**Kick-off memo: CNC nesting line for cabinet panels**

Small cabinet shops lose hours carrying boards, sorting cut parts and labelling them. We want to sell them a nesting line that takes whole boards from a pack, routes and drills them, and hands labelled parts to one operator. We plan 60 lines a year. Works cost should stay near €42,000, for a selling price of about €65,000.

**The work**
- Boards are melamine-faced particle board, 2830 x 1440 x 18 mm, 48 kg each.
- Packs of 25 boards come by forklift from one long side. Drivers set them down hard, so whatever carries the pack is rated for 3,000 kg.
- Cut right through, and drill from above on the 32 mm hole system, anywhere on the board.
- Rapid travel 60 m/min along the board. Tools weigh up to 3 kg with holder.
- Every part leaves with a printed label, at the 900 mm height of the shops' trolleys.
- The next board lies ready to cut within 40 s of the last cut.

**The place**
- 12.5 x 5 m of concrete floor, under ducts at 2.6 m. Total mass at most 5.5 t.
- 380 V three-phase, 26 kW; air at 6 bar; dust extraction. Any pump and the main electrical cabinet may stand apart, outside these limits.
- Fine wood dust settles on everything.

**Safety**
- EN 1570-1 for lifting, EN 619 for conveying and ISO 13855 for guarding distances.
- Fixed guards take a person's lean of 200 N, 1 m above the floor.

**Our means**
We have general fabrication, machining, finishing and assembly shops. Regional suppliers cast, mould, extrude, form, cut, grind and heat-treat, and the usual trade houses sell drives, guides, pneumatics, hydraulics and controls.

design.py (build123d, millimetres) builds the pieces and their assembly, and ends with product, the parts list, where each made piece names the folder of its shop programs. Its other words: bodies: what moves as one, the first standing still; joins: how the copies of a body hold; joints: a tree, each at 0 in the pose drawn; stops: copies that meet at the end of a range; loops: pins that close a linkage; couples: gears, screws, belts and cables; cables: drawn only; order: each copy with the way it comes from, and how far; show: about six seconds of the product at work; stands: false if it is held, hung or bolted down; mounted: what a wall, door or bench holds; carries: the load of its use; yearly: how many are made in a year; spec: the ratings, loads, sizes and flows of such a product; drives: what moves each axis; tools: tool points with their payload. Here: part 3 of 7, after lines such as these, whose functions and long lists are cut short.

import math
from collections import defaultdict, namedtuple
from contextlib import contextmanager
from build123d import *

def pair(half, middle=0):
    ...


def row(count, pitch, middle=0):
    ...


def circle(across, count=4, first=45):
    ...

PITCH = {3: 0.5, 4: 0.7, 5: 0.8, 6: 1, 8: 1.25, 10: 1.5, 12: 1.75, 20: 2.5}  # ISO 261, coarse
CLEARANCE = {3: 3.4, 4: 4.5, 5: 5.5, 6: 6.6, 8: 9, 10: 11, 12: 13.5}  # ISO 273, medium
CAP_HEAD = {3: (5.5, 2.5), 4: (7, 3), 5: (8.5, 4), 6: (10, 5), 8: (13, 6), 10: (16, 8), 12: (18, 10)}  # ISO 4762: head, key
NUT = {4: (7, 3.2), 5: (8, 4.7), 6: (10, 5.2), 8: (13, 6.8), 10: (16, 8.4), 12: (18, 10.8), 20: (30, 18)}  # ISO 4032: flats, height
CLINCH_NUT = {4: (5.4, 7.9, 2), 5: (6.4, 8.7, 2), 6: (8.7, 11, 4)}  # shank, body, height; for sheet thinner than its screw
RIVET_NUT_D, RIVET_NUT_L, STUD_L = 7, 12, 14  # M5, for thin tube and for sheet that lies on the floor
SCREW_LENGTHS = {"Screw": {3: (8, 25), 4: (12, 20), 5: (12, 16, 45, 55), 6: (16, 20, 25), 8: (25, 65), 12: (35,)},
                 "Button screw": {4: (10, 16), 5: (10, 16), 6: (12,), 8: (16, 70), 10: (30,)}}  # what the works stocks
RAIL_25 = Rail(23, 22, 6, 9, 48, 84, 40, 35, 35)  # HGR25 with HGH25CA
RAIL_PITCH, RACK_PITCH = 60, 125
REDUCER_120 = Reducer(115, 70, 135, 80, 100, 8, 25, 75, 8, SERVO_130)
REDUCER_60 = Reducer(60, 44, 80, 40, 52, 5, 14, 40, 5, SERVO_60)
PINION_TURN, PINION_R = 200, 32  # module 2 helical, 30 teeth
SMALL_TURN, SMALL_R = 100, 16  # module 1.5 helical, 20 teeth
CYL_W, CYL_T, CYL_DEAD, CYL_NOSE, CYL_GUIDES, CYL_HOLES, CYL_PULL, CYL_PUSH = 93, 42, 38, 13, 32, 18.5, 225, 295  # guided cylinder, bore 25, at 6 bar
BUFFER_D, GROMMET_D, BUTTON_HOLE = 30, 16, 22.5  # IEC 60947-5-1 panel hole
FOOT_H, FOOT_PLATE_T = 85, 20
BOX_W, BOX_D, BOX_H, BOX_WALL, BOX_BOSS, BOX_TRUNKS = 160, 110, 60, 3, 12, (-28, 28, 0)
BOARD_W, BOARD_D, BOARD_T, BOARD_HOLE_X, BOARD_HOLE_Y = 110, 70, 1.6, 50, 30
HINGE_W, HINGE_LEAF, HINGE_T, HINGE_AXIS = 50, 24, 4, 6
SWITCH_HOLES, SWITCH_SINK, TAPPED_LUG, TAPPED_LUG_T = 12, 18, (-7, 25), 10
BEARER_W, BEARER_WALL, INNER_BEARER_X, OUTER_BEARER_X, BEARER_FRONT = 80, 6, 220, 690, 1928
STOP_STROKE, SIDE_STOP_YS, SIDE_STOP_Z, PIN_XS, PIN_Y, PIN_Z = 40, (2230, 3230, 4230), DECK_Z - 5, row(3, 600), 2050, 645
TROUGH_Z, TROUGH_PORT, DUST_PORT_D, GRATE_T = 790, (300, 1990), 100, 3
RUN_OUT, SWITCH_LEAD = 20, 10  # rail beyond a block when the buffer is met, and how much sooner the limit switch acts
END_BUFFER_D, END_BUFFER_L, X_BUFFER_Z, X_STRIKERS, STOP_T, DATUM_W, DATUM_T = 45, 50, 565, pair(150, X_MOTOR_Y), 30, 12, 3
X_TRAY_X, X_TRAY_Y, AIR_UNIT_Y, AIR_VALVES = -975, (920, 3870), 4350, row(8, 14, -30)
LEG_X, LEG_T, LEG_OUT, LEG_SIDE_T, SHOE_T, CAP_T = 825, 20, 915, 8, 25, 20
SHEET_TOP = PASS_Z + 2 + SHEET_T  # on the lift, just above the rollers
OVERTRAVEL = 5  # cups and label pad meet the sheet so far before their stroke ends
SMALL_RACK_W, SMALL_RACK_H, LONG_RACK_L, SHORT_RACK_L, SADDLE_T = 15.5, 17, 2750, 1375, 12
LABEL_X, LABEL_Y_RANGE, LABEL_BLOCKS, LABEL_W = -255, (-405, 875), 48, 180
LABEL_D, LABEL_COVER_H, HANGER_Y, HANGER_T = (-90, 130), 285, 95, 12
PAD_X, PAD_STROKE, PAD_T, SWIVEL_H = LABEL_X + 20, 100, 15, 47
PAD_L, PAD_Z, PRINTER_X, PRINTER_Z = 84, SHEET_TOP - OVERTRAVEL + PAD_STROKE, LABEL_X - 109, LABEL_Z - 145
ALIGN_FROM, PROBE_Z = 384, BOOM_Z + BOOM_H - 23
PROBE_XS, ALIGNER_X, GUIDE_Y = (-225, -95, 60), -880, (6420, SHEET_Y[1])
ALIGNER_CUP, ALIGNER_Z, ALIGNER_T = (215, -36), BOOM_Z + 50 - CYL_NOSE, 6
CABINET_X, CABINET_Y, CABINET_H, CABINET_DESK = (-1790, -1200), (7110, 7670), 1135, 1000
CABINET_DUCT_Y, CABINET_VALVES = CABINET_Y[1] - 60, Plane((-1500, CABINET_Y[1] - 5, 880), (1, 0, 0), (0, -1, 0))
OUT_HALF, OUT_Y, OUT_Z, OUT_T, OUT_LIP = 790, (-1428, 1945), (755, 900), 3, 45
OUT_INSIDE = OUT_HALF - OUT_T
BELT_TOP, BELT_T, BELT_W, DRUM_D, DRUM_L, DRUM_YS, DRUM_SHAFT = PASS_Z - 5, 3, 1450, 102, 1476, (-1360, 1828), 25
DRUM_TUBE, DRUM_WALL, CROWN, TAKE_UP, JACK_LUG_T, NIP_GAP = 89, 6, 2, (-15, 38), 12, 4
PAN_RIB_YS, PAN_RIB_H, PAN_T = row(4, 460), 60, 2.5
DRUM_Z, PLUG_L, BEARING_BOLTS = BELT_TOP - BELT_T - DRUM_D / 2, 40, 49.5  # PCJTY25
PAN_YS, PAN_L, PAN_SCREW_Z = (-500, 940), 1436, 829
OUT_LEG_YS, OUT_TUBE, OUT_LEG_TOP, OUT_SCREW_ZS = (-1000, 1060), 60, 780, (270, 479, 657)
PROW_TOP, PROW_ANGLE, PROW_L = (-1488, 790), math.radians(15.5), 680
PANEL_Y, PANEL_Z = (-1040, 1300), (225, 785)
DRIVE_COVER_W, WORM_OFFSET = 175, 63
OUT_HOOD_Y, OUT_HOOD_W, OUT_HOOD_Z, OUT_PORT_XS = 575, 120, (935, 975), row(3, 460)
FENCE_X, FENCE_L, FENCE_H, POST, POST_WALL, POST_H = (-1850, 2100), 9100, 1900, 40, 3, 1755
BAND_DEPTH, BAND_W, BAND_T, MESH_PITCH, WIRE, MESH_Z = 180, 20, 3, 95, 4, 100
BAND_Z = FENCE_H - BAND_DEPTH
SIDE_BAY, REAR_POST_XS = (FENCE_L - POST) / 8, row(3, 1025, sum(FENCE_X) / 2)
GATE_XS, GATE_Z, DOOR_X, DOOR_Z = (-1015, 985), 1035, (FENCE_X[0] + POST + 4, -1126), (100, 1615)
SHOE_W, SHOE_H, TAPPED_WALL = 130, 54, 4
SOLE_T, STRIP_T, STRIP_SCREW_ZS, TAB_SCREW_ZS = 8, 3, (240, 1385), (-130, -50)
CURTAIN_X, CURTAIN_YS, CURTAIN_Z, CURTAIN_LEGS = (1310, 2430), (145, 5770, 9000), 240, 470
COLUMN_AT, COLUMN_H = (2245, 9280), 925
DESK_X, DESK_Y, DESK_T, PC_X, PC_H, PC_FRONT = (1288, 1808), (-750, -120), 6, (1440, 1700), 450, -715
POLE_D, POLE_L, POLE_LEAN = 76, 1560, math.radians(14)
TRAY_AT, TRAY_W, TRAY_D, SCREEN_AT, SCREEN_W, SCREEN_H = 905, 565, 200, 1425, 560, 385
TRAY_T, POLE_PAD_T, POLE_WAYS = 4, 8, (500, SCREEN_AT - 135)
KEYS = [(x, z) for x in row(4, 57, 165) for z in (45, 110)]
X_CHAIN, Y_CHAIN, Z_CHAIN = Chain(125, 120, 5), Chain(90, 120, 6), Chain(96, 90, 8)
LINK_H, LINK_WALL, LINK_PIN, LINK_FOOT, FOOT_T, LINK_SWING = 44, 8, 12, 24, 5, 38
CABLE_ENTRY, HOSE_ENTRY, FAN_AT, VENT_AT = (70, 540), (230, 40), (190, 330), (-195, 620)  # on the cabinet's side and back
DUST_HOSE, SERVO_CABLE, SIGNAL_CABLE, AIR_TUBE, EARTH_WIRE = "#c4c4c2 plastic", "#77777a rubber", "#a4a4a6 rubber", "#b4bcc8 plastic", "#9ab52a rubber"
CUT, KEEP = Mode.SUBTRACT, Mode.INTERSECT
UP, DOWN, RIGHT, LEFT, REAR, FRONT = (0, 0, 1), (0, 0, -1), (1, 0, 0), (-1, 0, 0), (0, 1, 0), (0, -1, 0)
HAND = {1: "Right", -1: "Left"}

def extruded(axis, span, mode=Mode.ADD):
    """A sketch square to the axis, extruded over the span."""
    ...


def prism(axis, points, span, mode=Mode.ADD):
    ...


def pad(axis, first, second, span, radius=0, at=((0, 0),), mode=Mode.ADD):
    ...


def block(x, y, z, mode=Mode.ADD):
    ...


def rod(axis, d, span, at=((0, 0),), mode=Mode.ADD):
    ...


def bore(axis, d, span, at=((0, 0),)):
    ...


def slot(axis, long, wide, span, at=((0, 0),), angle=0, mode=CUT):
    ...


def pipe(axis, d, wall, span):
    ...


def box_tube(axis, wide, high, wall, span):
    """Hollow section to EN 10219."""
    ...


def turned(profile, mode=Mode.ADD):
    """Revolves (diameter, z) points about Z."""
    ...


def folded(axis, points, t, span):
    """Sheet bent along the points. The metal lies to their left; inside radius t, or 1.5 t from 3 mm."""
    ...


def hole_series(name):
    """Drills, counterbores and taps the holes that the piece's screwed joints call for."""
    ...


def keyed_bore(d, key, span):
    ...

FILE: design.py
def make_label_plate():
    with BuildPart() as piece:
        block(LABEL_W, LABEL_D, (0, SADDLE_T))
        bore("Z", REDUCER_60.pilot, (0, SADDLE_T))
        hole_series("Label plate")
    return piece.part


def label_cover_line():
    return [(LABEL_D[0], 0), (LABEL_D[0], LABEL_COVER_H - 30), (LABEL_D[0] + 30, LABEL_COVER_H), (LABEL_D[1], LABEL_COVER_H), (LABEL_D[1], 0)]


def make_label_cover():
    with BuildPart() as piece:
        folded("X", label_cover_line()[:-1] + [(LABEL_D[1], 70)], 1.5, LABEL_W)
        pad("Y", 60, (LABEL_COVER_H - 85, LABEL_COVER_H - 45), (0, 200), 8, mode=CUT)
    return piece.part


def make_label_cover_side():
    with BuildPart() as piece:
        prism("X", label_cover_line(), 1.5)
        pad("X", (LABEL_D[0] + 15, LABEL_D[0] + 85), (LABEL_COVER_H - 95, LABEL_COVER_H - 55), 2, 3, mode=CUT)
        hole_series("Label cover side")
    return piece.part


def make_label_chain_bracket():
    with BuildPart() as piece:
        folded("Y", [(40, -30), (40, 0), (-40, 0), (-40, -30)], 2, (0, 220))
        hole_series("Label chain bracket")
    return piece.part


def make_hanger_plate():
    with BuildPart() as piece:
        block((-215, LABEL_W / 2 - 10), (0, HANGER_T), (-209, 0))
        hole_series("Hanger plate")
    return piece.part


def make_print_engine(edge=PAD_Z - PRINTER_Z - 0.5):  # peels the label off just under the raised pad
    with BuildPart() as piece:
        block(160, (0, 4), 130)
        pad("Y", 130, 130, (4, 120), 10)
        prism("Y", [(52, -64), (82, edge - 3), (82, edge), (64, -52)], (4, 110))
        hole_series("Print engine")
    return piece.part


def make_swivel_body():
    with BuildPart() as piece:
        pad("Z", CYL_W - 2, 30, (0, 6), 4)
        rod("Z", 40, (6, SWIVEL_H - 7))
        turned([(0, 12), (28, 12), (28, 32), (8.06, 32), (8.06, SWIVEL_H), (0, SWIVEL_H)], CUT)
        hole_series("Swivel body")
    return piece.part


def make_swivel_shaft():
    with BuildPart() as piece:
        turned([(0, 12.1), (27, 12.1), (27, 31.9), (8, 31.9), (8, SWIVEL_H - 6), (36, SWIVEL_H - 6), (36, SWIVEL_H), (0, SWIVEL_H)])
        hole_series("Swivel shaft")
    return piece.part


def make_label_pad():  # holds the label by vacuum
    with BuildPart() as piece:
        pad("Z", PAD_L, 40, (0, PAD_T), 4)
        bore("X", 6, (-PAD_L / 2, 21), [(0, PAD_T / 2)])
        bore("Z", 2, (PAD_T / 2, PAD_T), [(x, 0) for x in row(4, 12)])
        hole_series("Label pad")
    return piece.part


def make_probe_bracket():
    with BuildPart() as piece:
        folded("X", [(0, -40), (0, 0), (-55, 0)], 3, (PROBE_XS[0] - 35, PROBE_XS[2] + 35))
        bore("Z", 12.5, 10, [(x, -32) for x in PROBE_XS])
        hole_series("Probe bracket")
    return piece.part


def make_height_probe(tip=SHEET_TOP + 4 - PROBE_Z):  # the rising stack trips it, and the lift backs off
    with BuildPart() as piece:
        pad("Z", 44, 34, (-150, 0), 5)
        turned([(0, tip), (10, tip), (10, -205), (22, -205), (22, -195), (10, -192), (10, -150), (12, -150), (12, 16), (0, 16)])
    return piece.part


def make_air_jet():
    with BuildPart() as piece:
        turned([(4, -245), (8, -245), (8, -200), (24, -170), (24, 0), (12, 0), (12, 16), (4, 16)])
    return piece.part


def make_aligner_shoe(cup=ALIGNER_CUP[0]):  # its cup draws the top sheet to the backstop by the rear left corner, so that the sheet trails along the side guide
    with BuildPart() as piece:
        prism("Z", [(-100, 18, 5), (-100, -32, 5), (60, -32), (cup - 20, -60, 10), (cup + 25, -60, 10), (cup + 25, 18, 5)], (-ALIGNER_T, 0))
        bore("Z", CLEARANCE[12], (-ALIGNER_T, 0), [ALIGNER_CUP])
        hole_series("Aligner shoe")
    return piece.part


def make_aligner_cup(drop=ALIGNER_Z - ALIGNER_T - PAD_STROKE - SHEET_TOP + OVERTRAVEL):
    with BuildPart() as piece:
        turned([(0, 6 - drop), (90, -drop), (100, -drop), (60, 10 - drop), (30, 0), (12, 0), (12, 24), (0, 24)])
    return piece.part


def cabinet_line(deep=CABINET_Y[1] - CABINET_Y[0] - 2):
    return [(2, 0), (2, CABINET_DESK), (262, CABINET_DESK), (330, CABINET_H), (deep, CABINET_H), (deep, 0)]


def make_cabinet_chassis(deep=CABINET_Y[1] - CABINET_Y[0] - 2, half=(CABINET_X[1] - CABINET_X[0]) / 2):
    with BuildPart() as piece:
        folded("X", [(2, 40), (2, 0), (deep, 0), (deep, CABINET_H - 30)], 3, (3 - half, half - 2))
        bore("Z", 11, 8, [(x, y) for x in pair(255) for y in (40, deep - 50)])
        pad("Z", 260, 60, 8, 20, [(-80, CABINET_DUCT_Y - CABINET_Y[0])], CUT)  # over the floor duct
        pad("Y", 125, 125, (deep - 4, deep + 1), 3, [FAN_AT], CUT)
        slot("Y", 120, 6, (deep - 4, deep + 1), [(VENT_AT[0], z) for z in row(12, 13, VENT_AT[1])])
        hole_series("Cabinet chassis")
    return piece.part


def make_cabinet_hood(half=(CABINET_X[1] - CABINET_X[0]) / 2):  # comes off with the left side; no line passes through either
    with BuildPart() as piece:
        folded("X", cabinet_line()[:-1] + [(cabinet_line()[-1][0], CABINET_H - 110)], 2, (2 - half, half - 2.5))
        hole_series("Cabinet hood")
    return piece.part


def make_cabinet_side():
    with BuildPart() as piece:
        prism("X", cabinet_line(), 2)
    return piece.part


def make_cabinet_switch_side():  # welded to the chassis
    with BuildPart() as piece:
        prism("X", cabinet_line(), 2)
        pad("X", (370, 490), (990, 1100), 2, 4, mode=CUT)
        pad("X", (435, 475), (690, 810), 2, 4, mode=CUT)  # window
        pad("X", 24, 112, 2, 4, [CABLE_ENTRY], CUT)
        pad("X", 112, 24, 2, 4, [HOSE_ENTRY], CUT)
        hole_series("Cabinet switch side")
    return piece.part


def make_switch_plate():
    with BuildPart() as piece:
        pad("X", 150, 136, (-2, 0), 4)
        bore("X", BUTTON_HOLE, 6, [(25, 15)])
    return piece.part


def make_cable_entry():  # its grommets are not drawn
    with BuildPart() as piece:
        pad("X", 44, 150, (0, 14), 5)
        slot("X", 108, 15, (0, 14), angle=90)
        hole_series("Cable entry")
    return piece.part


def make_filter_fan(deep=40):  # blows in, so that dust stays out
    with BuildPart() as piece:
        pad("Z", 160, 160, (0, 8), 5)
        pad("Z", 124, 124, (-deep, 0), 4)
        pad("Z", 110, 5, (-deep, 8), 0, [(0, y) for y in row(10, 11)], CUT)
        hole_series("Filter fan")
    return piece.part


def make_power_pack():
    with BuildPart() as piece:
        block(360, 260, (0, 5))
        pad("Z", 300, 240, (5, 220), 20)
        turned([(0, 220), (200, 220), (200, 235), (170, 235), (170, 480), (140, 510), (0, 510)])
        block((100, 148), 90, (220, 290))
        hole_series("Power pack")
    return piece.part


def make_servo_driver():
    with BuildPart() as piece:
        block(45, (-4, 0), 190)
        block(45, (-150, -4), 160)
        hole_series("Servo driver")
    return piece.part


# ================================================================ outfeed
def prow(down):
    """(y, z) of a point so far down the sloping front."""
    return PROW_TOP[0] + down * math.sin(PROW_ANGLE), PROW_TOP[1] - down * math.cos(PROW_ANGLE)


def outfeed_side_shape(low=OUT_Z[0], top=OUT_Z[1], leg=OUT_LEG_YS[0]):
    folded("Y", [(0, 120), (0, top), (-OUT_LIP, top)], OUT_T, (PROW_TOP[0], OUT_Y[1]))
    prism("X", [(OUT_Y[0], top), (OUT_Y[0], PROW_TOP[1]), prow(0), prow(598), (leg - 45, prow(598)[1]), (leg - 45, 120), (leg + 25, 120), (leg + 25, PANEL_Z[0]),
                (leg + 220, low, 190), (OUT_Y[1], low), (OUT_Y[1], top)], (-OUT_LIP, 0), KEEP)
    bore("X", DRUM_SHAFT + 5, 10, [(DRUM_YS[0], DRUM_Z)])
    slot("X", TAKE_UP[1] - TAKE_UP[0] + 11, 11, 10, [(y + sum(TAKE_UP) / 2, DRUM_Z) for y in pair(BEARING_BOLTS, DRUM_YS[1])])  # belt tension


def make_right_outfeed_side():
    with BuildPart() as piece:
        outfeed_side_shape()
        hole_series("Right outfeed side")
    return piece.part


def make_left_outfeed_side():
    with BuildPart() as piece:
        outfeed_side_shape()
        mirror(about=Plane.YZ, mode=Mode.REPLACE)
        hole_series("Left outfeed side")
    return piece.part


def make_outfeed_panel():
    with BuildPart() as piece:
        pad("X", PANEL_Y, PANEL_Z, 2, 4)
        hole_series("Outfeed panel")
    return piece.part


def make_outfeed_apron(leg=OUT_LEG_YS[1]):
    with BuildPart() as piece:
        prism("X", [(-25, 145), (150, 570, 200), (PANEL_Y[1], 570), (PANEL_Y[1], 120), (leg - 45, 120), (leg - 45, 200), (60, 200), (60, 145)], OUT_T)
        hole_series("Outfeed apron")
    return piece.part


def make_outfeed_leg():
    with BuildPart() as piece:
        box_tube("Z", OUT_TUBE, OUT_TUBE, 3, (0, OUT_LEG_TOP - FOOT_H))
        hole_series("Outfeed leg")
    return piece.part


def make_outfeed_tie():
    with BuildPart() as piece:
        box_tube("X", OUT_TUBE, OUT_TUBE, 4, 2 * (OUT_INSIDE - 2 - OUT_TUBE))
    return piece.part


def make_outfeed_stringer():
    with BuildPart() as piece:
        box_tube("Y", OUT_TUBE - 20, OUT_TUBE, 3, OUT_LEG_YS[1] - OUT_LEG_YS[0] - OUT_TUBE)
    return piece.part


def make_outfeed_foot_plate():
    with BuildPart() as piece:
        pad("Z", 90, 70, (-FOOT_PLATE_T, 0), 10)
        hole_series("Outfeed foot plate")
    return piece.part


def make_slider_pan():
    with BuildPart() as piece:
        folded("Y", [(OUT_INSIDE, -82), (OUT_INSIDE, 0), (-OUT_INSIDE, 0), (-OUT_INSIDE, -82)], PAN_T, PAN_L)
        hole_series("Slider pan")
    return piece.part


def make_pan_rib():
    with BuildPart() as piece:
        box_tube("X", 40, PAN_RIB_H, 2, 2 * (OUT_INSIDE - 2 * PAN_T))
    return piece.part


def make_jack_lug():
    with BuildPart() as piece:
        block((-12, 24), 40, (-JACK_LUG_T, 0))
        hole_series("Jack lug")
    return piece.part


def make_drum_shell():
    with BuildPart() as piece:
        pipe("X", DRUM_TUBE, DRUM_WALL, DRUM_L)
    return piece.part


def make_drum_lagging(half=DRUM_L / 2):  # its crown centres the belt
    with BuildPart() as piece:
        turned([(DRUM_TUBE + 0.1, -half), (DRUM_D - CROWN, -half), (DRUM_D, -half / 2), (DRUM_D, half / 2), (DRUM_D - CROWN, half), (DRUM_TUBE + 0.1, half)])
    return piece.part


def make_drum_plug(d=DRUM_TUBE - 2 * DRUM_WALL - 0.2):
    with BuildPart() as piece:
        turned([(DRUM_SHAFT + 5, -PLUG_L), (d - 2, -PLUG_L), (d, 1 - PLUG_L), (d, -1), (d - 2, 0), (DRUM_SHAFT + 5, 0)])
    return piece.part


def drum_stub(long, d=DRUM_SHAFT - 0.02, seat=DRUM_SHAFT + 4.95):
    turned([(0, -PLUG_L), (seat - 2, -PLUG_L), (seat, 1 - PLUG_L), (seat, 14), (d, 14), (d, long - 1), (d - 2, long), (0, long)])


def make_drum_stub():
    with BuildPart() as piece:
        drum_stub(OUT_INSIDE - 1 - DRUM_L / 2)
    return piece.part


def make_drive_stub():
    with BuildPart() as piece:
        drum_stub(170)
        slot("X", 60, 8, (DRUM_SHAFT / 2 - 4, 20), [(0, 120)], 90)
    return piece.part


def make_drive_key():
    with BuildPart() as piece:
        slot("X", 60, 8, (DRUM_SHAFT / 2 - 4, DRUM_SHAFT / 2 + 3), [(0, 120)], 90, Mode.ADD)
    return piece.part


def make_bearing_flange():
    with BuildPart() as piece:
        slot("Z", 2 * BEARING_BOLTS + 30, 30, (0, 13), mode=Mode.ADD)
        rod("Z", 68, (0, 27))
        turned([(0, 0), (34.1, 0), (34.1, 7.95), (42.06, 7.95), (42.06, 23.05), (34.1, 23.05), (34.1, 27), (0, 27)], CUT)
        hole_series("Bearing flange")
    return piece.part


def make_bearing_insert():
    with BuildPart() as piece:
        turned([(DRUM_SHAFT, 1), (34, 1), (34, 8), (42, 8), (42, 23), (34, 23), (34, 35), (DRUM_SHAFT, 35)])
        hole_series("Bearing insert")
    return piece.part


def make_belt(long=DRUM_YS[1] - DRUM_YS[0] + DRUM_D):
    with BuildPart() as piece:
        slot("X", long + 2 * BELT_T, DRUM_D + 2 * BELT_T, BELT_W, mode=Mode.ADD)
        slot("X", long, DRUM_D, BELT_W)
    return piece.part


def make_belt_gearmotor():
    with BuildPart() as piece:
        pad("Z", 136, 100, (0, 12), 8)
        slot("Z", 2 * BEARING_BOLTS + 22, 22, (0, 7))
        pad("Z", (-48, WORM_OFFSET + 40), (-70, 52), (25, 118), 10)
        rod("Z", 90, (12, 25))
        rod("Y", 135, (-300, -70), [(WORM_OFFSET, 85)])
        turned([(0, 0), (45.06, 0), (45.06, 49.9), (80, 49.9), (80, 90.1), (45.06, 90.1), (45.06, 118), (0, 118)], CUT)
        bore("Z", 14, (12, 118), [(x, y) for x in pair(58) for y in pair(38)])
        hole_series("Belt gearmotor")
    return piece.part


def make_gearmotor_hub():
    with BuildPart() as piece:
        turned([(0, 14), (45, 14), (45, 50), (79, 50), (79, 90), (45, 90), (45, 118), (0, 118)])
        keyed_bore(DRUM_SHAFT, 8, (0, 118))
    return piece.part


def drive_cover_line():
    return [(-1410, 500), (-1488, 775), (-1488, 850), (-1435, 903), (-1190, 903), (-1190, 500)]


def make_drive_cover():
    with BuildPart() as piece:
        folded("X", drive_cover_line(), 1.5, (0, DRIVE_COVER_W))
    return piece.part


def make_drive_cover_face():
    with BuildPart() as piece:
        prism("X", drive_cover_line(), (DRIVE_COVER_W, DRIVE_COVER_W + 1.5))
    return piece.part


def make_drive_cover_tab():
    with BuildPart() as piece:
        pad("X", (-1222, -1190), (580, 780), (0, 3))
        hole_series("Drive cover tab")
    return piece.part


def make_prow_panel():
    with BuildPart() as piece:
        half = [(OUT_HALF, 0), (OUT_HALF, -590), (708, -PROW_L), (550, -PROW_L), (332, -442)]
        prism("Z", half + [(-x, y) for x, y in half[::-1]], (0, 2))
    return piece.part


def make_prow_liner():  # stiffens the panel's arch
    with BuildPart() as piece:
        half = [(640, -380), (640, -PROW_L), (550, -PROW_L), (235, -520)]
        prism("Z", half + [(-x, y) for x, y in half[::-1]], (-3, 0))
    return piece.part

def make_prow_angle(leg=30, t=3):
    with BuildPart() as piece:
        prism("Y", [(0, 0), (leg, 0), (leg, t), (t, t), (t, leg), (0, leg)], 480)
        hole_series("Prow angle")
    return piece.part


def make_crumb_tray():
    with BuildPart() as piece:
        folded("X", [(0, 50), (0, 0), (140, 0)], 2, 2 * OUT_INSIDE - 70)
        slot("Z", 70, 30, 6, [(x, 60) for x in row(20, 68)], 60)
    return piece.part


def make_nip_guard(reach=DRUM_D / 2 + BELT_T + NIP_GAP):  # shuts the gap between belt and crumb tray, to EN 619
    with BuildPart() as piece:
        folded("X", [(46 - reach, -73.35), (-reach, -27.35), (-reach, 4)], 3, 2 * OUT_INSIDE - 84)
    return piece.part


def make_prow_lip():
    with BuildPart() as piece:
        box_tube("X", 30, 20, 2, 2 * OUT_INSIDE - 4)
    return piece.part


def make_stop_housing():
    with BuildPart() as piece:
        folded("X", [(75, 22), (0, 22), (0, -75)], 2, 48)
        bore("Y", BUTTON_HOLE, 10, [(0, -1)])
        hole_series("Stop housing")
    return piece.part


def make_outfeed_hood(high=OUT_HOOD_Z[1] - OUT_HOOD_Z[0]):
    with BuildPart() as piece:
        folded("X", [(OUT_HOOD_W / 2, -high), (OUT_HOOD_W / 2, 0), (-OUT_HOOD_W / 2, 0), (-OUT_HOOD_W / 2, -high)], 2, 2 * OUT_HALF)
        bore("Z", DUST_PORT_D - 4, 6, [(x, 0) for x in OUT_PORT_XS])
        hole_series("Outfeed hood")
    return piece.part


def make_hood_bracket():
    with BuildPart() as piece:
        pad("X", OUT_HOOD_W, (OUT_Z[1] - OUT_HOOD_Z[1] - 50, 0), 3, 3)
        hole_series("Hood bracket")
    return piece.part


def make_outfeed_brush():
    with BuildPart() as piece:
        block(BELT_W, 8, (BELT_TOP + 3 - OUT_HOOD_Z[0], 14))
        hole_series("Outfeed brush")
    return piece.part


# ================================================================ fence
def top_rail(long):
    """A shallow channel along X; its web lies on y = 0 and its lips point to +Y."""
    folded("X", [(BAND_W, 0), (0, 0), (0, -BAND_DEPTH), (BAND_W, -BAND_DEPTH)], BAND_T, long)


def mesh(wide, high):
    """Welded wire mesh, its wires drawn square and in one plane"""
    columns, rows = round(wide / MESH_PITCH), round(high / MESH_PITCH)
    with extruded("Y", WIRE):
        with Locations(*[(x, high / 2) for x in row(columns - 1, wide / columns)]):
            Rectangle(WIRE, high)
        with Locations(*[(0, WIRE / 2 + k * high / rows) for k in range(rows)]):
            Rectangle(wide, WIRE)


def make_corner_post():  # drilled alike for all four corners
    with BuildPart() as piece:
        box_tube("Z", POST, POST, TAPPED_WALL, (SOLE_T, FENCE_H))
        hole_series("Corner post")
    return piece.part


def make_fence_post():
    with BuildPart() as piece:
        box_tube("Z", POST, POST, TAPPED_WALL, (SOLE_T, POST_H))
        hole_series("Fence post")
    return piece.part


def make_gate_post():
    with BuildPart() as piece:
        box_tube("Z", POST, POST, POST_WALL, (SOLE_T, BAND_Z - 2))
        hole_series("Gate post")
    return piece.part


def make_fence_cap():
    with BuildPart() as piece:
        pad("Z", POST - 2, POST - 2, (0, 2), 5)
    return piece.part


def make_gate_bar():
    with BuildPart() as piece:
        box_tube("X", POST, POST, 2, GATE_XS[1] - GATE_XS[0] - POST)
    return piece.part


def make_post_plate():
    with BuildPart() as piece:
        pad("Z", SHOE_W, SHOE_W, (0, SOLE_T), 8)
        bore("Z", 12, (0, SOLE_T), [(0, y) for y in pair(SHOE_W / 2 - 30)])
    return piece.part


def make_post_sole():  # takes two M10 floor anchors
    with BuildPart() as piece:
        pad("Z", POST + 10, 140, (0, SOLE_T), 6)
        bore("Z", 12, (0, SOLE_T), [(0, y) for y in pair(52)])
    return piece.part


def make_mesh_strip():  # a panel's edge, screwed to its post
    with BuildPart() as piece:
        block(STRIP_T, POST, (0, BAND_Z - MESH_Z))
        hole_series("Mesh strip")
    return piece.part


def make_rail_tab():  # a top rail's end, screwed to a corner post
    with BuildPart() as piece:
        block(STRIP_T, POST, (-BAND_DEPTH, 0))
        hole_series("Rail tab")
    return piece.part


def make_post_shoe():
    with BuildPart() as piece:
        folded("X", [(-55, 0), (-34, SHOE_H - 14), (34, SHOE_H - 14), (55, 0)], 2, SHOE_W - 10)
        pad("Z", POST + 0.4, POST + 0.4, (20, SHOE_H), 2 * POST_WALL, mode=CUT)
    return piece.part


def make_side_top_rail():
    with BuildPart() as piece:
        top_rail(2 * SIDE_BAY)
        hole_series("Side top rail")
    return piece.part


def make_side_end_rail():  # turned over, it fits the other end
    with BuildPart() as piece:
        top_rail(2 * SIDE_BAY - POST / 2 - STRIP_T)
        hole_series("Side end rail")
    return piece.part


def make_rear_top_rail():  # turned over, it fits the other end
    with BuildPart() as piece:
        top_rail((FENCE_X[1] - FENCE_X[0]) / 2 - POST - STRIP_T)
        hole_series("Rear top rail")
    return piece.part


def make_front_top_rail():
    with BuildPart() as piece:
        top_rail(FENCE_X[1] - FENCE_X[0] - 2 * POST)
    return piece.part


def make_side_mesh():
    with BuildPart() as piece:
        mesh(SIDE_BAY - POST - 2 * STRIP_T, BAND_Z - MESH_Z)
    return piece.part


def make_rear_mesh():
    with BuildPart() as piece:
        mesh(REAR_POST_XS[1] - REAR_POST_XS[0] - POST - 2 * STRIP_T, BAND_Z - MESH_Z)
    return piece.part


def make_rear_end_mesh():
    with BuildPart() as piece:
        mesh(REAR_POST_XS[0] - FENCE_X[0] - 1.5 * POST - 2 * STRIP_T, BAND_Z - MESH_Z)
    return piece.part


def make_front_mesh():
    with BuildPart() as piece:
        mesh(FENCE_X[1] - GATE_XS[1] - 1.5 * POST, BAND_Z - MESH_Z)
    return piece.part


def make_gate_mesh():
    with BuildPart() as piece:
        mesh(GATE_XS[1] - GATE_XS[0] - POST, BAND_Z - GATE_Z - POST)
    return piece.part


def make_door_mesh():
    with BuildPart() as piece:
        mesh(DOOR_X[1] - DOOR_X[0] - 2 * POST, DOOR_Z[1] - DOOR_Z[0] - 2 * POST)
    return piece.part


def make_door_stile():
    with BuildPart() as piece:
        box_tube("Z", POST, POST, TAPPED_WALL, DOOR_Z[1] - DOOR_Z[0] - 2 * POST)
        hole_series("Door stile")
    return piece.part


def make_door_rail():
    with BuildPart() as piece:
        box_tube("X", POST, POST, 2, DOOR_X[1] - DOOR_X[0])
    return piece.part


def make_door_switch(reach=GATE_XS[0] - DOOR_X[1] + POST):  # also the door's stop
    with BuildPart() as piece:
        pad("Y", (-reach, POST / 2), 60, (0, 25), 4)
        hole_series("Door switch")
    return piece.part


def make_low_rail():
    with BuildPart() as piece:
        box_tube("X", 50, 60, TAPPED_WALL, CURTAIN_X[1] - CURTAIN_X[0] - 6)
        hole_series("Low rail")
    return piece.part


def make_low_rail_cap():
    with BuildPart() as piece:
        pad("X", 48, 58, 3, 5)
    return piece.part


def make_low_rail_leg():
    with BuildPart() as piece:
        box_tube("Z", 50, 50, 3, (6, CURTAIN_Z))
    return piece.part


def make_low_rail_plate():
    with BuildPart() as piece:
        pad("Z", 96, 60, (0, 6), 4)
        bore("Z", 9, (0, 6), [(x, 0) for x in pair(37)])
    return piece.part


def make_light_curtain():
    with BuildPart() as piece:
        pad("Z", 1060, 28, (0, 10), 4)
        hole_series("Light curtain")
    return piece.part


def make_column_plate():
    with BuildPart() as piece:
        pad("Z", 200, 410, (0, 10), 6)
        bore("Z", 11, (0, 10), [(0, y) for y in pair(170)])
    return piece.part


def make_button_column():
    with BuildPart() as piece:
        box_tube("Z", 60, 60, 3, (10, COLUMN_H))
        hole_series("Button column")
    return piece.part


def button_box_line():
    return [(-60, 0), (-60, 45), (20, 105), (60, 75), (60, 0)]


def make_button_box():
    with BuildPart() as piece:
        folded("Y", button_box_line(), 2, 180)
        with Locations(*button_box_planes()):
            Cylinder(BUTTON_HOLE / 2, 10, mode=CUT)
        hole_series("Button box")
    return piece.part


def button_box_planes(at=(0, 0, 0)):
    return [facing(Vector(at) + (-21.2, y, 76.6), (-0.6, 0, 0.8), REAR) for y in row(3, 55)]


def make_button_box_end():
    with BuildPart() as piece:
        prism("Y", button_box_line(), 2)
    return piece.part


def make_button_box_floor():
    with BuildPart() as piece:
        folded("Y", [(-60, 30), (-60, 0), (60, 0), (60, 30)], 2, 176)
        bore("Z", 30, 6)
        hole_series("Button box floor")
    return piece.part


# ================================================================ console
def leaning(z, y=0):
    """(y, z) on a line that leans with the pole."""
    return y + z * math.tan(POLE_LEAN), z


def make_console_plate(wide=DESK_X[1] - DESK_X[0], deep=DESK_Y[1] - DESK_Y[0]):
    with BuildPart() as piece:
        pad("Z", wide, deep, (0, DESK_T), 14)
        bore("Z", 11, (0, DESK_T), [(x, s * y) for x in pair(wide / 2 - 38) for y in (deep / 2 - 24, deep / 2 - 100) for s in (-1, 1)])
    return piece.part


def make_console_pole():
    with BuildPart() as piece:
        pipe("Z", POLE_D, 3, (-POLE_D, POLE_L))
        split(bisect_by=Plane.XY.rotated((math.degrees(POLE_LEAN), 0, 0)))
        bore("X", GROMMET_D, (0, POLE_D), [(0, z) for z in POLE_WAYS])  # cable ways
    return piece.part


def make_pole_plug(ribs=POLE_D - 4.5):
    with BuildPart() as piece:
        turned([(0, -18), (POLE_D - 8, -18), (ribs, -14), (ribs, 0), (POLE_D, 0), (POLE_D - 2, 3), (0, 3)])
    return piece.part


def make_pole_gusset(back=POLE_D / 2 / math.cos(POLE_LEAN)):
    with BuildPart() as piece:
        prism("X", [leaning(0, back), (520, 0), leaning(800, back + 15), leaning(800, back)], 6)
        bore("X", 24, 6, [(265, 630)])
    return piece.part


def pc_line():
    return [leaning(0), leaning(PC_H), (DESK_Y[1] - PC_FRONT - 6, PC_H), (DESK_Y[1] - PC_FRONT - 6, 0)]


def make_computer_box():
    with BuildPart() as piece:
        folded("X", pc_line(), 2, PC_X[1] - PC_X[0] - 4)
        pad("Y", 200, (60, 400), (400, 700), 8, mode=CUT)  # the computer's back
        bore("Z", 25, pair(5, PC_H), [(50 - (PC_X[1] - PC_X[0]) / 2, 170)])  # cable way
        hole_series("Computer box")
    return piece.part


def make_computer_box_side():
    with BuildPart() as piece:
        prism("X", pc_line(), 2)
    return piece.part


def flap_line():
    return [(25, 235), (15, PC_H), (leaning(PC_H)[0] - 5, PC_H)]


def make_drive_flap():
    with BuildPart() as piece:
        folded("X", flap_line(), 2, PC_X[1] - PC_X[0] - 4)
        hole_series("Drive flap")
    return piece.part


def make_drive_flap_cheek():
    with BuildPart() as piece:
        low, corner, top = flap_line()
        prism("X", [low, (*corner, 2), top, leaning(235, -2 / math.cos(POLE_LEAN))], 2)
    return piece.part


def make_computer():
    with BuildPart() as piece:
        block(180, (-380, 0), (0, 320))
        pad("Y", 240, (-20, 340), (0, 2), 4)
        hole_series("Computer")
    return piece.part


def make_keyboard_tray():
    with BuildPart() as piece:
        folded("X", [(-TRAY_D * math.cos(POLE_LEAN), -TRAY_D * math.sin(POLE_LEAN)), (0, 0), (0, 205)], TRAY_T, (-45, TRAY_W - 45))
        prism("Y", [(-46, 22), (0, 22), (0, 140), (45, 140), (95, 206), (-46, 206)], 20, CUT)
        prism("Y", [(TRAY_W - 44, 45), (TRAY_W - 44, 206), (350, 206), (350, 142), (455, 142)], 20, CUT)
        bore("Y", BUTTON_HOLE, 20, KEYS)
        hole_series("Keyboard tray")
    return piece.part


def make_tray_pad():
    with BuildPart() as piece:
        pad("Y", (0, 62), (15, 135), (0, POLE_PAD_T), 4)
        hole_series("Tray pad")
    return piece.part


def make_screen_arm():
    with BuildPart() as piece:
        pad("Y", (0, SCREEN_W / 2 + 80), 130, (0, POLE_PAD_T), 8)
        hole_series("Screen arm")
    return piece.part


def make_screen_case():
    with BuildPart() as piece:
        pad("Y", SCREEN_W, SCREEN_H, (-40, -16), 6)
        pad("Y", 300, 200, (-16, 0), 20)
        block(SCREEN_W - 24, (-40, -37), SCREEN_H - 24, CUT)
        hole_series("Screen case")
    return piece.part


def make_screen_panel():
    with BuildPart() as piece:
        block(SCREEN_W - 24, (-39.5, -37), SCREEN_H - 24)
    return piece.part


# ================================================================ energy chains
def link_cheeks(size):
    """A link's eyes lie at the origin and its pins one pitch along X; the chain bends toward +Z."""
    slot("Y", size.pitch + LINK_H, LINK_H, size.wide, [(size.pitch / 2, 0)], mode=Mode.ADD)
    block(4 * size.pitch, size.wide - 2 * LINK_WALL, 2 * LINK_H, CUT)
    block(LINK_H + 1, size.wide - LINK_WALL + 0.3, 2 * LINK_H, CUT)
    pad("Z", LINK_H + 1, LINK_WALL + 0.3, 2 * LINK_H, 0, [(size.pitch, y) for y in pair(size.wide / 2)], CUT)
    bore("Y", LINK_PIN + 0.2, size.wide)
    for s in HAND:
        rod("Y", LINK_PIN, (s * (size.wide / 2 - LINK_WALL), s * size.wide / 2), [(size.pitch, 0)])


def link_lid(size, span, short):
    block((short, size.pitch - short), size.wide - 2 * LINK_WALL - 1, span)
    block((LINK_H / 2 + 1, size.pitch - LINK_H / 2 - 1), size.wide - LINK_WALL, span)


def chain_link(size, divided=False):
    link_cheeks(size)
    link_lid(size, (-LINK_H / 2, 3 - LINK_H / 2), 1.5)
    link_lid(size, (LINK_H / 2 - 3, LINK_H / 2), 8)
    if divided:
        block(pair(10, size.pitch / 2), 2, LINK_H - 2)


def chain_end(size, side):
    link_cheeks(size)
    link_lid(size, (side * (LINK_FOOT - FOOT_T), side * LINK_FOOT), 10)


def make_x_chain_link():
    with BuildPart() as piece:
        chain_link(X_CHAIN)
    return piece.part


def make_x_chain_divided_link():
    with BuildPart() as piece:
        chain_link(X_CHAIN, True)
    return piece.part


def make_x_chain_fixed_end():
    with BuildPart() as piece:
        chain_end(X_CHAIN, -1)
        hole_series("X chain fixed end")
    return piece.part


def make_x_chain_moving_end():
    with BuildPart() as piece:
        chain_end(X_CHAIN, 1)
        hole_series("X chain moving end")
    return piece.part


def make_y_chain_link():
    with BuildPart() as piece:
        chain_link(Y_CHAIN)
    return piece.part


def make_y_chain_divided_link():
    with BuildPart() as piece:
        chain_link(Y_CHAIN, True)
    return piece.part


def make_y_chain_fixed_end():
    with BuildPart() as piece:
        chain_end(Y_CHAIN, -1)
        hole_series("Y chain fixed end")
    return piece.part


def make_y_chain_moving_end():
    with BuildPart() as piece:
        chain_end(Y_CHAIN, 1)
        hole_series("Y chain moving end")
    return piece.part


def make_z_chain_link():
    with BuildPart() as piece:
        chain_link(Z_CHAIN)
    return piece.part


def make_z_chain_divided_link():
    with BuildPart() as piece:
        chain_link(Z_CHAIN, True)
    return piece.part


def make_z_chain_fixed_end():
    with BuildPart() as piece:
        chain_end(Z_CHAIN, -1)
        hole_series("Z chain fixed end")
    return piece.part


def make_z_chain_moving_end():
    with BuildPart() as piece:
        chain_end(Z_CHAIN, 1)
        hole_series("Z chain moving end")
    return piece.part


def make_x_chain_bracket(reach=X_TRAY_X - 60 + LEG_X + LEG_T):
    with BuildPart() as piece:
        folded("Y", [(reach, -4), (0, -4), (0, 142)], 4, 110)
        hole_series("X chain bracket")
    return piece.part


def make_plug_frame():  # the cabinet's motor cables plug in here
    with BuildPart() as piece:
        pad("Z", 112, (0, 96), (0, 5), 4)
        pad("Y", 112, (0, 50), (0, 70), 5)
        hole_series("Plug frame")
    return piece.part


# ================================================================ where the pieces go, in the order of assembly
PLACES, BODIES, THREADS = defaultdict(list), defaultdict(list), defaultdict(dict)
HOLES = defaultdict(lambda: defaultdict(dict))  # piece: {(diameter, depth): mouths and their ways}
STANDARD, JOINS, JOINTS, STOPS, COUPLES, LOOPS, DRIVES, CABLES, ANCHORED, ORDER = {}, [], [], [], [], [], [], [], [], []
BENCH, BODY, FITTED_IN = [ORDER], ["frame"], {}
NORMS = {"Screw": "ISO4762",  "Button screw": "ISO7380", "Set screw": "ISO4026", "Nut": "ISO4032", "Clinch nut": "CLINCH", "Stud": "STUD", "Dowel": "ISO2338"}


def numbers(vector):
    return [round(v, 4) + 0 for v in Vector(vector)]


def spots(x, y, z):
    """All points of a grid; each coordinate is a number or several."""
    x, y, z = (v if isinstance(v, tuple) else (v,) for v in (x, y, z))
    return [(a, b, c) for a in x for b in y for c in z]


def facing(at, z=UP, x=None):
    return Plane(origin=at, z_dir=z, x_dir=x or (REAR if abs(Vector(z).X) > 0.9 else RIGHT))


def on_face(plane, points):
    return [plane.from_local_coords(tuple(p)) for p in points]


def moving(body):
    """What is put from here on moves with this body."""
    BODY[0] = body


def enter(name, at, body=None):
    PLACES[name].append(at.location if isinstance(at, Plane) else Location(Vector(at)))
    copy = f"{name}-{len(PLACES[name])}"
    BODIES[body or BODY[0]].append(copy)
    return copy


def step(names, way=UP, travel=300):
    FITTED_IN.update(dict.fromkeys(names, BENCH[-1]))
    BENCH[-1].append({"put": names, "from": numbers(way), "travel": travel} if BENCH[-1] else {"put": names})


def reached_by(steps, *path):
    """The last steps come in along this path, given from their place outward."""
    BENCH[-1][-steps:] = [{"put": last["put"], "path": [list(move) for move in path]} for last in BENCH[-1][-steps:]]


def put(name, at, way=UP, travel=300, body=None, **joins):
    """Fits one copy, or one at each place of a list, coming from `way`; weld=, press= and so on name what it is joined to."""
    names = [enter(name, place, body) for place in (at if isinstance(at, list) else [at])]
    step(names, way, travel)
    for kind, others in joins.items():
        JOINS.extend([copy, other, kind] for copy in names for other in ([others] if isinstance(others, str) else others))
    return names if isinstance(at, list) else names[0]


def unit(parts, at, way, travel=300):
    """Fits a bought unit, given as (piece, body) pairs."""
    names = [enter(name, at, body) for name, body in parts]
    step(names, way, travel)
    return names


@contextmanager
def group(name, way=UP, travel=600):
    """What is put inside is built on the bench and then fitted as one."""
    BENCH.append([])
    yield
    steps = BENCH.pop()
    BENCH[-1].append({"group": name, "steps": steps})
    step(["@" + name], way, travel)


def hole(copy, point, way, d, depth):
    name, _, number = copy.rpartition("-")
    plane, point = Plane(PLACES[name][int(number) - 1]), Vector(point)
    at = plane.to_local_coords(point)
    way = plane.to_local_coords(point + Vector(way)) - at
    middle = tuple(round(v, 1) + 0 for v in at - way * depth / 2)
    HOLES[name][d, depth].setdefault(middle, (at, way))
    return name, at, way


def tap(copy, point, way, d, depth, blind=True):
    name, at, local = hole(copy, point, way, d, depth)
    THREADS[name].setdefault(tuple(round(v, 1) + 0 for v in at), {"male": False, "d": d, "pitch": PITCH[d], "from": numbers(at), "to": numbers(at - local * depth)})
    if blind:
        hole(copy, point, way, round(d - PITCH[d], 1), depth + 2 * PITCH[d])


def standard(kind, *size):
    text = ("" if kind == "Dowel" else "M") + "x".join(map(str, size))
    STANDARD[f"{kind} {text}"] = (f"{NORMS[kind]} {text}", kind, size)
    return f"{kind} {text}"


def fit_inserts(name, host, planes, way, join):
    """Nuts or studs that are set into a piece before anything else joins it."""
    body, steps = next(body for body, members in BODIES.items() if host in members), FITTED_IN[host]
    names = [enter(name, plane, body) for plane in planes]
    JOINS.extend([copy, host, join] for copy in names)
    steps.insert(1 + next(k for k, earlier in enumerate(steps) if host in earlier.get("put", ())), {"put": names, "from": numbers(way), "travel": 15})


def bolt(d, through, into, points, way, grip, bite=None, wall=None, sink=0, kind="Screw", depth=0, tube=False):
    """A screwed joint. The points lie on its outer face, which looks toward `way`; `grip` lies between them and the thread.

    The thread is blind, or runs through a `wall`. A wall thinner than a nut takes a clinch nut, or in a `tube` a rivet nut;
    with nothing to go `into`, a plain nut takes it. `sink` is a counterbore's depth. All screws go in with medium thread-locker.
    """
    way, points = Vector(way), [Vector(p) for p in points]
    seats, thin = [point - way * grip for point in points], wall and wall < 0.8 * d
    stock = SCREW_LENGTHS[kind][d]
    if thin:
        length = min(n for n in stock if n > grip - sink - 0.6 + ((bite or 4 + d) if tube else wall + CLINCH_NUT[d][2]))
    else:
        room = bite or (NUT[d][1] + 7 if not into else max(wall, 8) if wall else 1.5 * d)
        length = max((n for n in stock if n <= grip - sink + room), default=stock[0])
    for point, seat in zip(points, seats):
        for copy in [through] if isinstance(through, str) else through:
            hole(copy, point, way, CLEARANCE[d], grip)
            if sink:
                hole(copy, point, way, CAP_HEAD[d][0] + 1, sink)
        if thin:
            hole(into, seat, way, RIVET_NUT_D if tube else CLINCH_NUT[d][0], wall)
        elif into:
            tap(into, seat, way, d, wall or math.ceil(length + sink - grip + 2 * PITCH[d]), not wall)
    if thin and tube:
        fit_inserts("Rivet nut", into, [facing(seat, way) for seat in seats], way, "crimp")
    elif thin:
        fit_inserts(standard("Clinch nut", d), into, [facing(seat - way * wall, -way) for seat in seats], -way, "press")
    screws = put(standard(kind, d, length), [facing(p - way * sink, way) for p in points], way, length + sink + depth + 5)
    if not into:
        put(standard("Nut", d), [facing(seat, -way) for seat in seats], -way, length - grip + 2)
    return screws


def on_studs(through, sheet, points, grip, t=3):
    """Nuts on flush studs, where the sheet lies on the floor."""
    for point in map(Vector, points):
        hole(through, point, UP, CLEARANCE[5], grip)
        hole(sheet, point - (0, 0, grip), UP, 5, t)
    fit_inserts(standard("Stud", 5, STUD_L), sheet, [Vector(point) - (0, 0, grip + t) for point in points], DOWN, "press")
    put(standard("Nut", 5), list(points), UP, 8)


def screw_on(d, through, into, points, way, grip, wall=None, bite=None, tube=False):
    """A cover's joint, with button heads."""
    return bolt(d, through, into, points, way, grip, bite, wall, kind="Button screw", tube=tube)


def set_screw(d, length, hub, plane, shaft, outside):
    """Bears on the shaft along the plane's Y, a quarter turn from the key."""
    tap(hub, plane.origin + plane.y_dir * outside / 2, plane.y_dir, d, (outside - shaft) / 2 + 1, False)
    put(standard("Set screw", d, length), facing(plane.origin + plane.y_dir * (shaft / 2 - 0.01 + length), plane.y_dir), plane.y_dir, 20)


def pinch(d, collar, shaft, plane, offset):
    """The screw across the slit of a clamping hub; the slit lies along the plane's X."""
    bolt(d, collar, collar, on_face(plane, [(offset, 4 * d, 0)]), plane.y_dir, 4 * d + 0.5, 1.8 * d, 2 * d, 3.3 * d)
    JOINS.append([collar, shaft, "clamp"])


def joint(name, kind, on, at, axis, span=None, **more):
    JOINTS.append({"name": name, "type": kind, "on": on, "moves": name, "at": numbers(at), "axis": numbers(axis), **({"range": list(span)} if span else {}), **more})


def stop(name, at, *between):
    STOPS.append({"joint": name, "at": at, "between": list(between)})


def drive(name, by, rated, peak, speed, **more):
    DRIVES.append({"joint": name, "by": list(by), "rated": rated, "peak": peak, "speed": speed, **more})


def geared(follows, leader, ratio, *between):
    COUPLES.append({"follows": follows, "drive": leader, "ratio": ratio, "between": list(between), "unit": True})


# ---------------------------------------------------------------- sub-assemblies that recur
def guide(name, size, length, plane, seat, blocks, body, riser=None, raised=0, wall=None, pitch=RAIL_PITCH):
    """A profile rail along the plane's X, screwed to its seat; its blocks run on from the end."""
    rail = put(name + " rail", plane, plane.z_dir, 60)
    points = on_face(plane, spots(row((length - 20) // pitch + 1, pitch), 0, size.high))
    bolt(size.screw, [rail, riser] if riser else rail, seat, points, plane.z_dir, size.high + raised, min(wall or 12, 12), wall, size.sink)
    return [put("Block 25" if size is RAIL_25 else "Block 20", plane.shift_origin(plane.from_local_coords((x, 0, 0))), plane.x_dir, length / 2 - x + size.block_l, body) for x in blocks]


def block_screws(size, blocks, plate, t):
    for copy in blocks:
        name, _, number = copy.rpartition("-")
        plane = Plane(PLACES[name][int(number) - 1])
        points = on_face(plane, spots(pair(size.along / 2), pair(size.across / 2), size.top + t))
        bolt(size.screw, plate, copy, points, plane.z_dir, t, size.screw + 1.5, sink=t + size.screw + 1 - max(n for n in SCREW_LENGTHS["Screw"][size.screw] if n <= t))


def buffer(at, way, seat, wall):
    copy = put("Buffer", facing(at, way), way, 60)
    bolt(8, copy, seat, [Vector(at) + Vector(way) * 28], way, 28, 10, wall, sink=13)
    return copy


def servo_screws(size, case, into, plane, wall=None):
    points = on_face(plane, [(x, y, -1.5 * size.screw) for x, y in circle(size.circle)])
    bolt(size.screw, case, into, points, -plane.z_dir, 1.5 * size.screw, 1.7 * size.screw, wall)


def gearmotor(name, kind, size, plane, plate, t, ratio, sink=0):
    """Reducer and servo on a plate; the output points along the plane's Z and turns as the body `name`."""
    carrier, back, rotor = BODY[0], plane.offset(-size.long), name + " motor"
    servo = "Servo" if size is REDUCER_120 else "Small servo"
    case, output, hub = unit([(kind + " case", None), (kind + " output", name), (kind + " input", rotor)], plane, -plane.z_dir)
    bolt(size.screw, plate, case, on_face(plane, [(x, y, t) for x, y in circle(size.circle)]), plane.z_dir, t, 1.7 * size.screw, sink=sink)
    motor = unit([(servo + " case", None), (servo + " rotor", rotor)], back, -plane.z_dir)
    servo_screws(size.servo, motor[0], case, back)
    moving(rotor)
    pinch(5 if size is REDUCER_120 else 3, hub, motor[1], back.offset(size.servo.reach / 2), 0.7 * size.servo.shaft)
    moving(carrier)
    joint(name, "hinge", carrier, plane.origin, plane.z_dir)
    joint(rotor, "hinge", carrier, back.origin, plane.z_dir)
    geared(rotor, name, ratio, hub, output)
    return motor, output


def rack_drive(name, size, plane, plate, t, axis, rack, sense, sink=0):
    """A gearmotor with a keyed pinion that runs in a rack."""
    large, carrier = size is REDUCER_120, BODY[0]
    motor, _ = gearmotor(name, "Reducer" if large else "Small reducer", size, plane, plate, t, 10 if large else 5, sink)
    moving(name)
    pinion = put("Pinion" if large else "Small pinion", plane.offset(size.reach), plane.z_dir, 80)
    set_screw(*((6, 10) if large else (4, 6)), pinion, plane.offset(size.reach - (39 if large else 20.5)), size.shaft, 45 if large else 28)
    geared(name, axis, sense * 360 / (PINION_TURN if large else SMALL_TURN), pinion, rack)
    moving(carrier)
    return motor


def air_slide(name, stroke, planes, seats, wall=None, packing=0, **more):
    """Guided cylinders on one valve. Each extends along its plane's Z and lies with its -Y face on its seat."""
    carrier, units = BODY[0], []
    for plane, seat in zip(planes, seats):
        units.append(unit([(f"Cylinder {stroke} body", None), (f"Cylinder {stroke} rod", name)], plane, plane.y_dir, 60))
        bolt(5, units[-1][0], seat, on_face(plane, spots(pair(CYL_HOLES), CYL_T / 2, (-14, -24 - stroke))), plane.y_dir, CYL_T + packing, 9, wall, sink=6)
    if planes[0].z_dir.Z < -0.9:
        more["holds_by"] = units[0]  # its lock valve keeps a hanging load up
    joint(name, "slide", carrier, planes[0].origin, planes[0].z_dir, (0, stroke), **more)
    for end in (0, stroke):
        stop(name, end, *units[0])
    drive(name, units[0], CYL_PULL * len(units), CYL_PUSH * len(units), 200)
    return [rod_copy for _, rod_copy in units]


def on_rods(copy, rods, planes, t, sink=0, depth=0):
    for rod_copy, plane in zip(rods, planes):
        bolt(6, copy, rod_copy, on_face(plane, spots(pair(16), 0, CYL_NOSE + t)), plane.z_dir, t, 11, 10, sink=sink, depth=depth)


def foot(x, y, plate, top=FOOT_H):
    tap(plate, (x, y, top), UP, 20, FOOT_PLATE_T, False)
    with group(f"foot {len(PLACES['Levelling foot']) + 1}", DOWN, 60):
        ANCHORED.append(put("Levelling foot", (x, y, 0)))
        put(standard("Nut", 20), (x, y, top - FOOT_PLATE_T - NUT[20][1]), UP, 60)


def terminal_box(plane, seat, wall):
    way = plane.z_dir
    box = put("Terminal box", plane, way, 80)
    screw_on(5, box, seat, on_face(plane, spots(pair(67), pair(20), BOX_WALL)), way, BOX_WALL, wall)
    board = put("Sensor board", plane.offset(BOX_BOSS), way, 70)
    bolt(3, board, box, on_face(plane, spots(pair(BOARD_HOLE_X), pair(BOARD_HOLE_Y), BOX_BOSS + BOARD_T)), way, BOARD_T, bite=6.5)
    lid = put("Terminal lid", plane.offset(BOX_H), way, 30)
    screw_on(4, lid, box, on_face(plane, spots(pair(BOX_W / 2 - 7), pair(BOX_D / 2 - 7), BOX_H + 2)), way, 2, bite=8)


def button(name, planes, t):
    names = put(name, planes, planes[0].z_dir, 50)
    put("Button nut", [plane.offset(-t) for plane in planes], -planes[0].z_dir, 38)
    return names


def tapped_lug(plane, seat, way):
    tap(put("Tapped lug", plane, way, 40, weld=seat), plane.origin, plane.z_dir, 6, TAPPED_LUG_T, False)


def grommet(sheet, at, way):
    hole(sheet, at, way, GROMMET_D, 3)
    put("Grommet", facing(at, way), way, 10, snap=sheet)


def sensor(plane, seat, wall, kind="Optical sensor"):
    copy = put(kind, plane, plane.z_dir, 30)
    bolt(3, copy, seat, on_face(plane, spots(pair(8), 0, 18)), plane.z_dir, 18, 7, wall)


def valve_island(plane, seat, wall, travel=30):
    bolt(4, put("Valve island", plane, plane.z_dir, travel), seat, on_face(plane, spots(pair(53), pair(25), 22)), plane.z_dir, 22, wall=wall, sink=8, depth=travel - 30)


def end_buffer(at, way, seat):
    """Screwed into its stop, in line with the travel."""
    tap(seat, at, way, 10, STOP_T, False)
    return put("End buffer", facing(at, way), way, 30)


def switch_places(blocks, travel):
    """Where the steel of the leading block stands as the axis nears each buffer."""
    return [at + end + s * (RAIL_25.block_l / 2 - 12 - SWITCH_LEAD) for at, end, s in zip(blocks, travel, (-1, 1))]


def hinges(name, planes, fixed, door, walls):
    """Butt hinges along each plane's X, the door on its -Y side."""
    carrier, units = BODY[0], []
    for plane in planes:
        units.append(unit([("Hinge leaf", None), ("Hinge flap", name)], plane, plane.z_dir, 40))
        for leaf, seat, y, wall, body in zip(units[-1], (fixed, door), (16, -16), walls, (carrier, name)):
            moving(body)
            screw_on(4, leaf, seat, on_face(plane, spots(pair(15), y, HINGE_T)), plane.z_dir, HINGE_T, wall, 4)
        moving(carrier)
    return planes[0].from_local_coords((0, 0, HINGE_AXIS)), units[0]


# ---------------------------------------------------------------- chains and cables
LINKS, ROLLING, LAID = {}, {}, defaultdict(list)


def link_turn(size, straight, k, rolled):
    """How far hinge k is bent when the loop has rolled on by so many links."""
    return 180 / size.bend * max(0, min(1, k + 1 - straight - rolled, straight + size.bend + rolled - k))


def energy_chain(kind, size, plane, straight, back, carrier, axis, seat, path=()):
    """Runs `straight` links along the plane's X, turns toward its Z, and comes `back` to the body `axis`.

    Links that stay straight, or fully bent, over the whole stroke move as one
    """
    slide, count = next(j for j in JOINTS if j["name"] == axis), straight + size.bend - 1 + back
    rate = plane.x_dir.dot(Vector(slide["axis"])) / (2 * size.pitch)
    live = [k for k in range(1, count) if len({link_turn(size, straight, k, at * rate) for at in range(*slide["range"], 5)}) > 1]
    bodies, planes = [carrier], [plane]
    for k in range(1, count):
        turn = link_turn(size, straight, k, 0)
        planes.append(Plane(planes[-1].location * Location((size.pitch, 0, 0), (0, -turn, 0))))
        if k in live:
            bodies.append(f"{axis} link {k}")
            joint(bodies[k], "hinge", bodies[k - 1], planes[k].origin, -plane.y_dir, ((-3 if k > live[0] else -0.5) - turn, LINK_SWING - turn), limp=True)
        else:
            bodies.append(bodies[-1] if k < count - 1 else axis)
    LOOPS.append({"between": bodies[-2:], "at": numbers(planes[-1].origin), "axis": numbers(plane.y_dir)})
    names = ["fixed end", *(("link", "divided link")[k % 2] for k in range(1, count - 1)), "moving end"]
    links = [enter(f"{kind} chain {name}", at, body) for name, at, body in zip(names, planes, bodies)]
    step(links, UP, 800)
    if path:
        reached_by(1, *path)
    LINKS[axis] = size, list(zip(links, bodies, planes))
    ROLLING[axis] = size, straight, [k for k in live[1:] if k != min(live[-1], count - 4)], rate  # two hinges take up the polygon's rise and fall
    fasten_chain(axis, 0, seat)


def fasten_chain(axis, end, seat, wall=3):
    (size, links), side = LINKS[axis], 1 if end else -1
    link, body, plane = links[end]
    moving(body)
    points = on_face(plane, spots(size.pitch / 2, pair(size.wide / 2 - 18), side * (LINK_FOOT - FOOT_T)))
    if body == "frame":
        on_studs(link, seat, points, FOOT_T)
    else:
        screw_on(5, link, seat, points, plane.z_dir * -side, FOOT_T, wall)


def in_chain(axis, u, v):
    size, links = LINKS[axis]
    slack = [0, *[4] * (len(links) - 2), 0]  # it lies toward the outside of the bend
    return [item for (_, body, plane), out in zip(links, slack) for item in (body, Axis(plane.from_local_coords((size.pitch / 2, u, v - out)), plane.x_dir))]


def from_tee(d, marks):
    """Lines from one valve or socket run as one, and part at a tee or splitter, which is not drawn"""
    laid = LAID[d, tuple(numbers(marks[0][1]))]
    between = lambda at, a, b: (at - a).length + (b - at).length < (b - a).length + 1e-4
    shared = 0
    while shared < len(marks) - 2 and any(between(marks[shared + 1][1], *leg) for leg in laid):
        shared += 1
    (body, at, _), onward = marks[shared], marks[shared + 1][1]
    tee = max([at, *(end for _, end in laid if between(end, at, onward))], key=lambda end: (end - at).length)
    laid += [(a[1], b[1]) for a, b in zip(marks, marks[1:])]
    if (tee - at).length > 8 * d:
        return [(body, tee + (at - tee).normalized() * 8 * d, None), *marks[shared + 1:]]
    if shared and (marks[shared - 1][1] - at).length > 8 * d:
        return [(body, at + (marks[shared - 1][1] - at).normalized() * 8 * d, None), *marks[shared:]]
    return marks[max(shared - 1, 0):]


def cable(d, finish, *way):
    """Laid straight from corner to corner, with bends of 3.5 d. A name says which body carries it from there on."""
    marks, through = [], []
    for item in way:
        if isinstance(item, str):
            body = item
        else:
            marks.append((body, item.position, item.direction) if isinstance(item, Axis) else (body, Vector(item), None))
    marks = from_tee(d, marks)
    for (_, before, _), (body, at, heading), (_, after, _) in zip(marks[:1] + marks, marks, marks[1:] + marks[-1:]):
        if heading is not None or at in (before, after):
            through.append([body, numbers(at), numbers((after - before).normalized() if heading is None else heading)])
        else:
            into, onward = at - before, after - at
            cut = min(3.5 * d * math.tan(math.radians(into.get_angle(onward)) / 2) + 1, 0.48 * into.length, 0.48 * onward.length)
            through += [[body, numbers(at + leg.normalized() * s * cut), numbers(leg.normalized())] for leg, s in ((into, -1), (onward, 1))]
    CABLES.append({"d": d, "finish": finish, "through": through})


def servo_cable(d, name, number, size, *way, brake=0):
    """A hybrid cable to the motor's power socket, and its tail to the encoder's."""
    plane, back, out = Plane(PLACES[name][number - 1]), size.long + brake, size.flange / 2 + 12
    power, encoder = (on_face(plane, spots(0, (out + lead, out), z - back)) for lead, z in ((4 * d, 40), (3 * d, 11)))
    cable(d, SERVO_CABLE if d > 9 else SIGNAL_CABLE, *way, *power)
    cable(5, SIGNAL_CABLE, [item for item in way if isinstance(item, str)][-1], (Vector(way[-1]) + power[0]) / 2, *encoder)


def outlet(box, k, lead=40):
    """A terminal box's socket, and a point straight out from it: four for sensors and valves, then three for the trunk cables."""
    if k < 4:
        return on_face(box, spots(row(4, 32)[k], (BOX_D / 2 + 12, BOX_D / 2 + 12 + lead), BOX_H / 2))
    return on_face(box, spots((-BOX_W / 2 - 12, -BOX_W / 2 - 12 - lead), BOX_TRUNKS[k - 4], BOX_H / 2))


def run(start, *moves):
    """Corners of a way that goes from `start` along one axis at a time; a move is "x", "y" or "z" and where to."""
    points = [tuple(Vector(start))]
    for axis, to in zip(moves[::2], moves[1::2]):
        points.append(tuple(to if name == axis else v for name, v in zip("xyz", points[-1])))
    return points


def work_cycle(*acts):
    """Each act is (seconds, where the joints go). The energy chains roll on link by link with their axes."""
    now, show = defaultdict(float), []
    for seconds, goal in acts:
        start, shares = {name: now[name] for name in goal}, {0, 1}
        for axis in ROLLING.keys() & goal.keys():
            a, b = (round(v * ROLLING[axis][3], 6) for v in (start[axis], goal[axis]))
            shares |= {round((k - a) / (b - a), 6) for k in range(math.floor(min(a, b)) + 1, math.ceil(max(a, b)))}
        for before, share in zip(sorted(shares), sorted(shares)[1:]):
            move = {name: round(start[name] + share * (goal[name] - start[name]), 2) for name in goal}
            for axis, (size, straight, live, rate) in ROLLING.items():
                move.setdefault(axis, now[axis])
                for k in live:
                    move[f"{axis} link {k}"] = round(link_turn(size, straight, k, move[axis] * rate) - link_turn(size, straight, k, 0), 2)
            now.update(move)
            show.append({"move": move, "seconds": round(seconds * (share - before), 2), "steady": True})
    return show


def side_stop_planes(s):
    return [facing((s * (OUTER_BEARER_X + (BEARER_W + CYL_T) / 2), y, SIDE_STOP_Z), UP, (0, -s, 0)) for y in SIDE_STOP_YS]
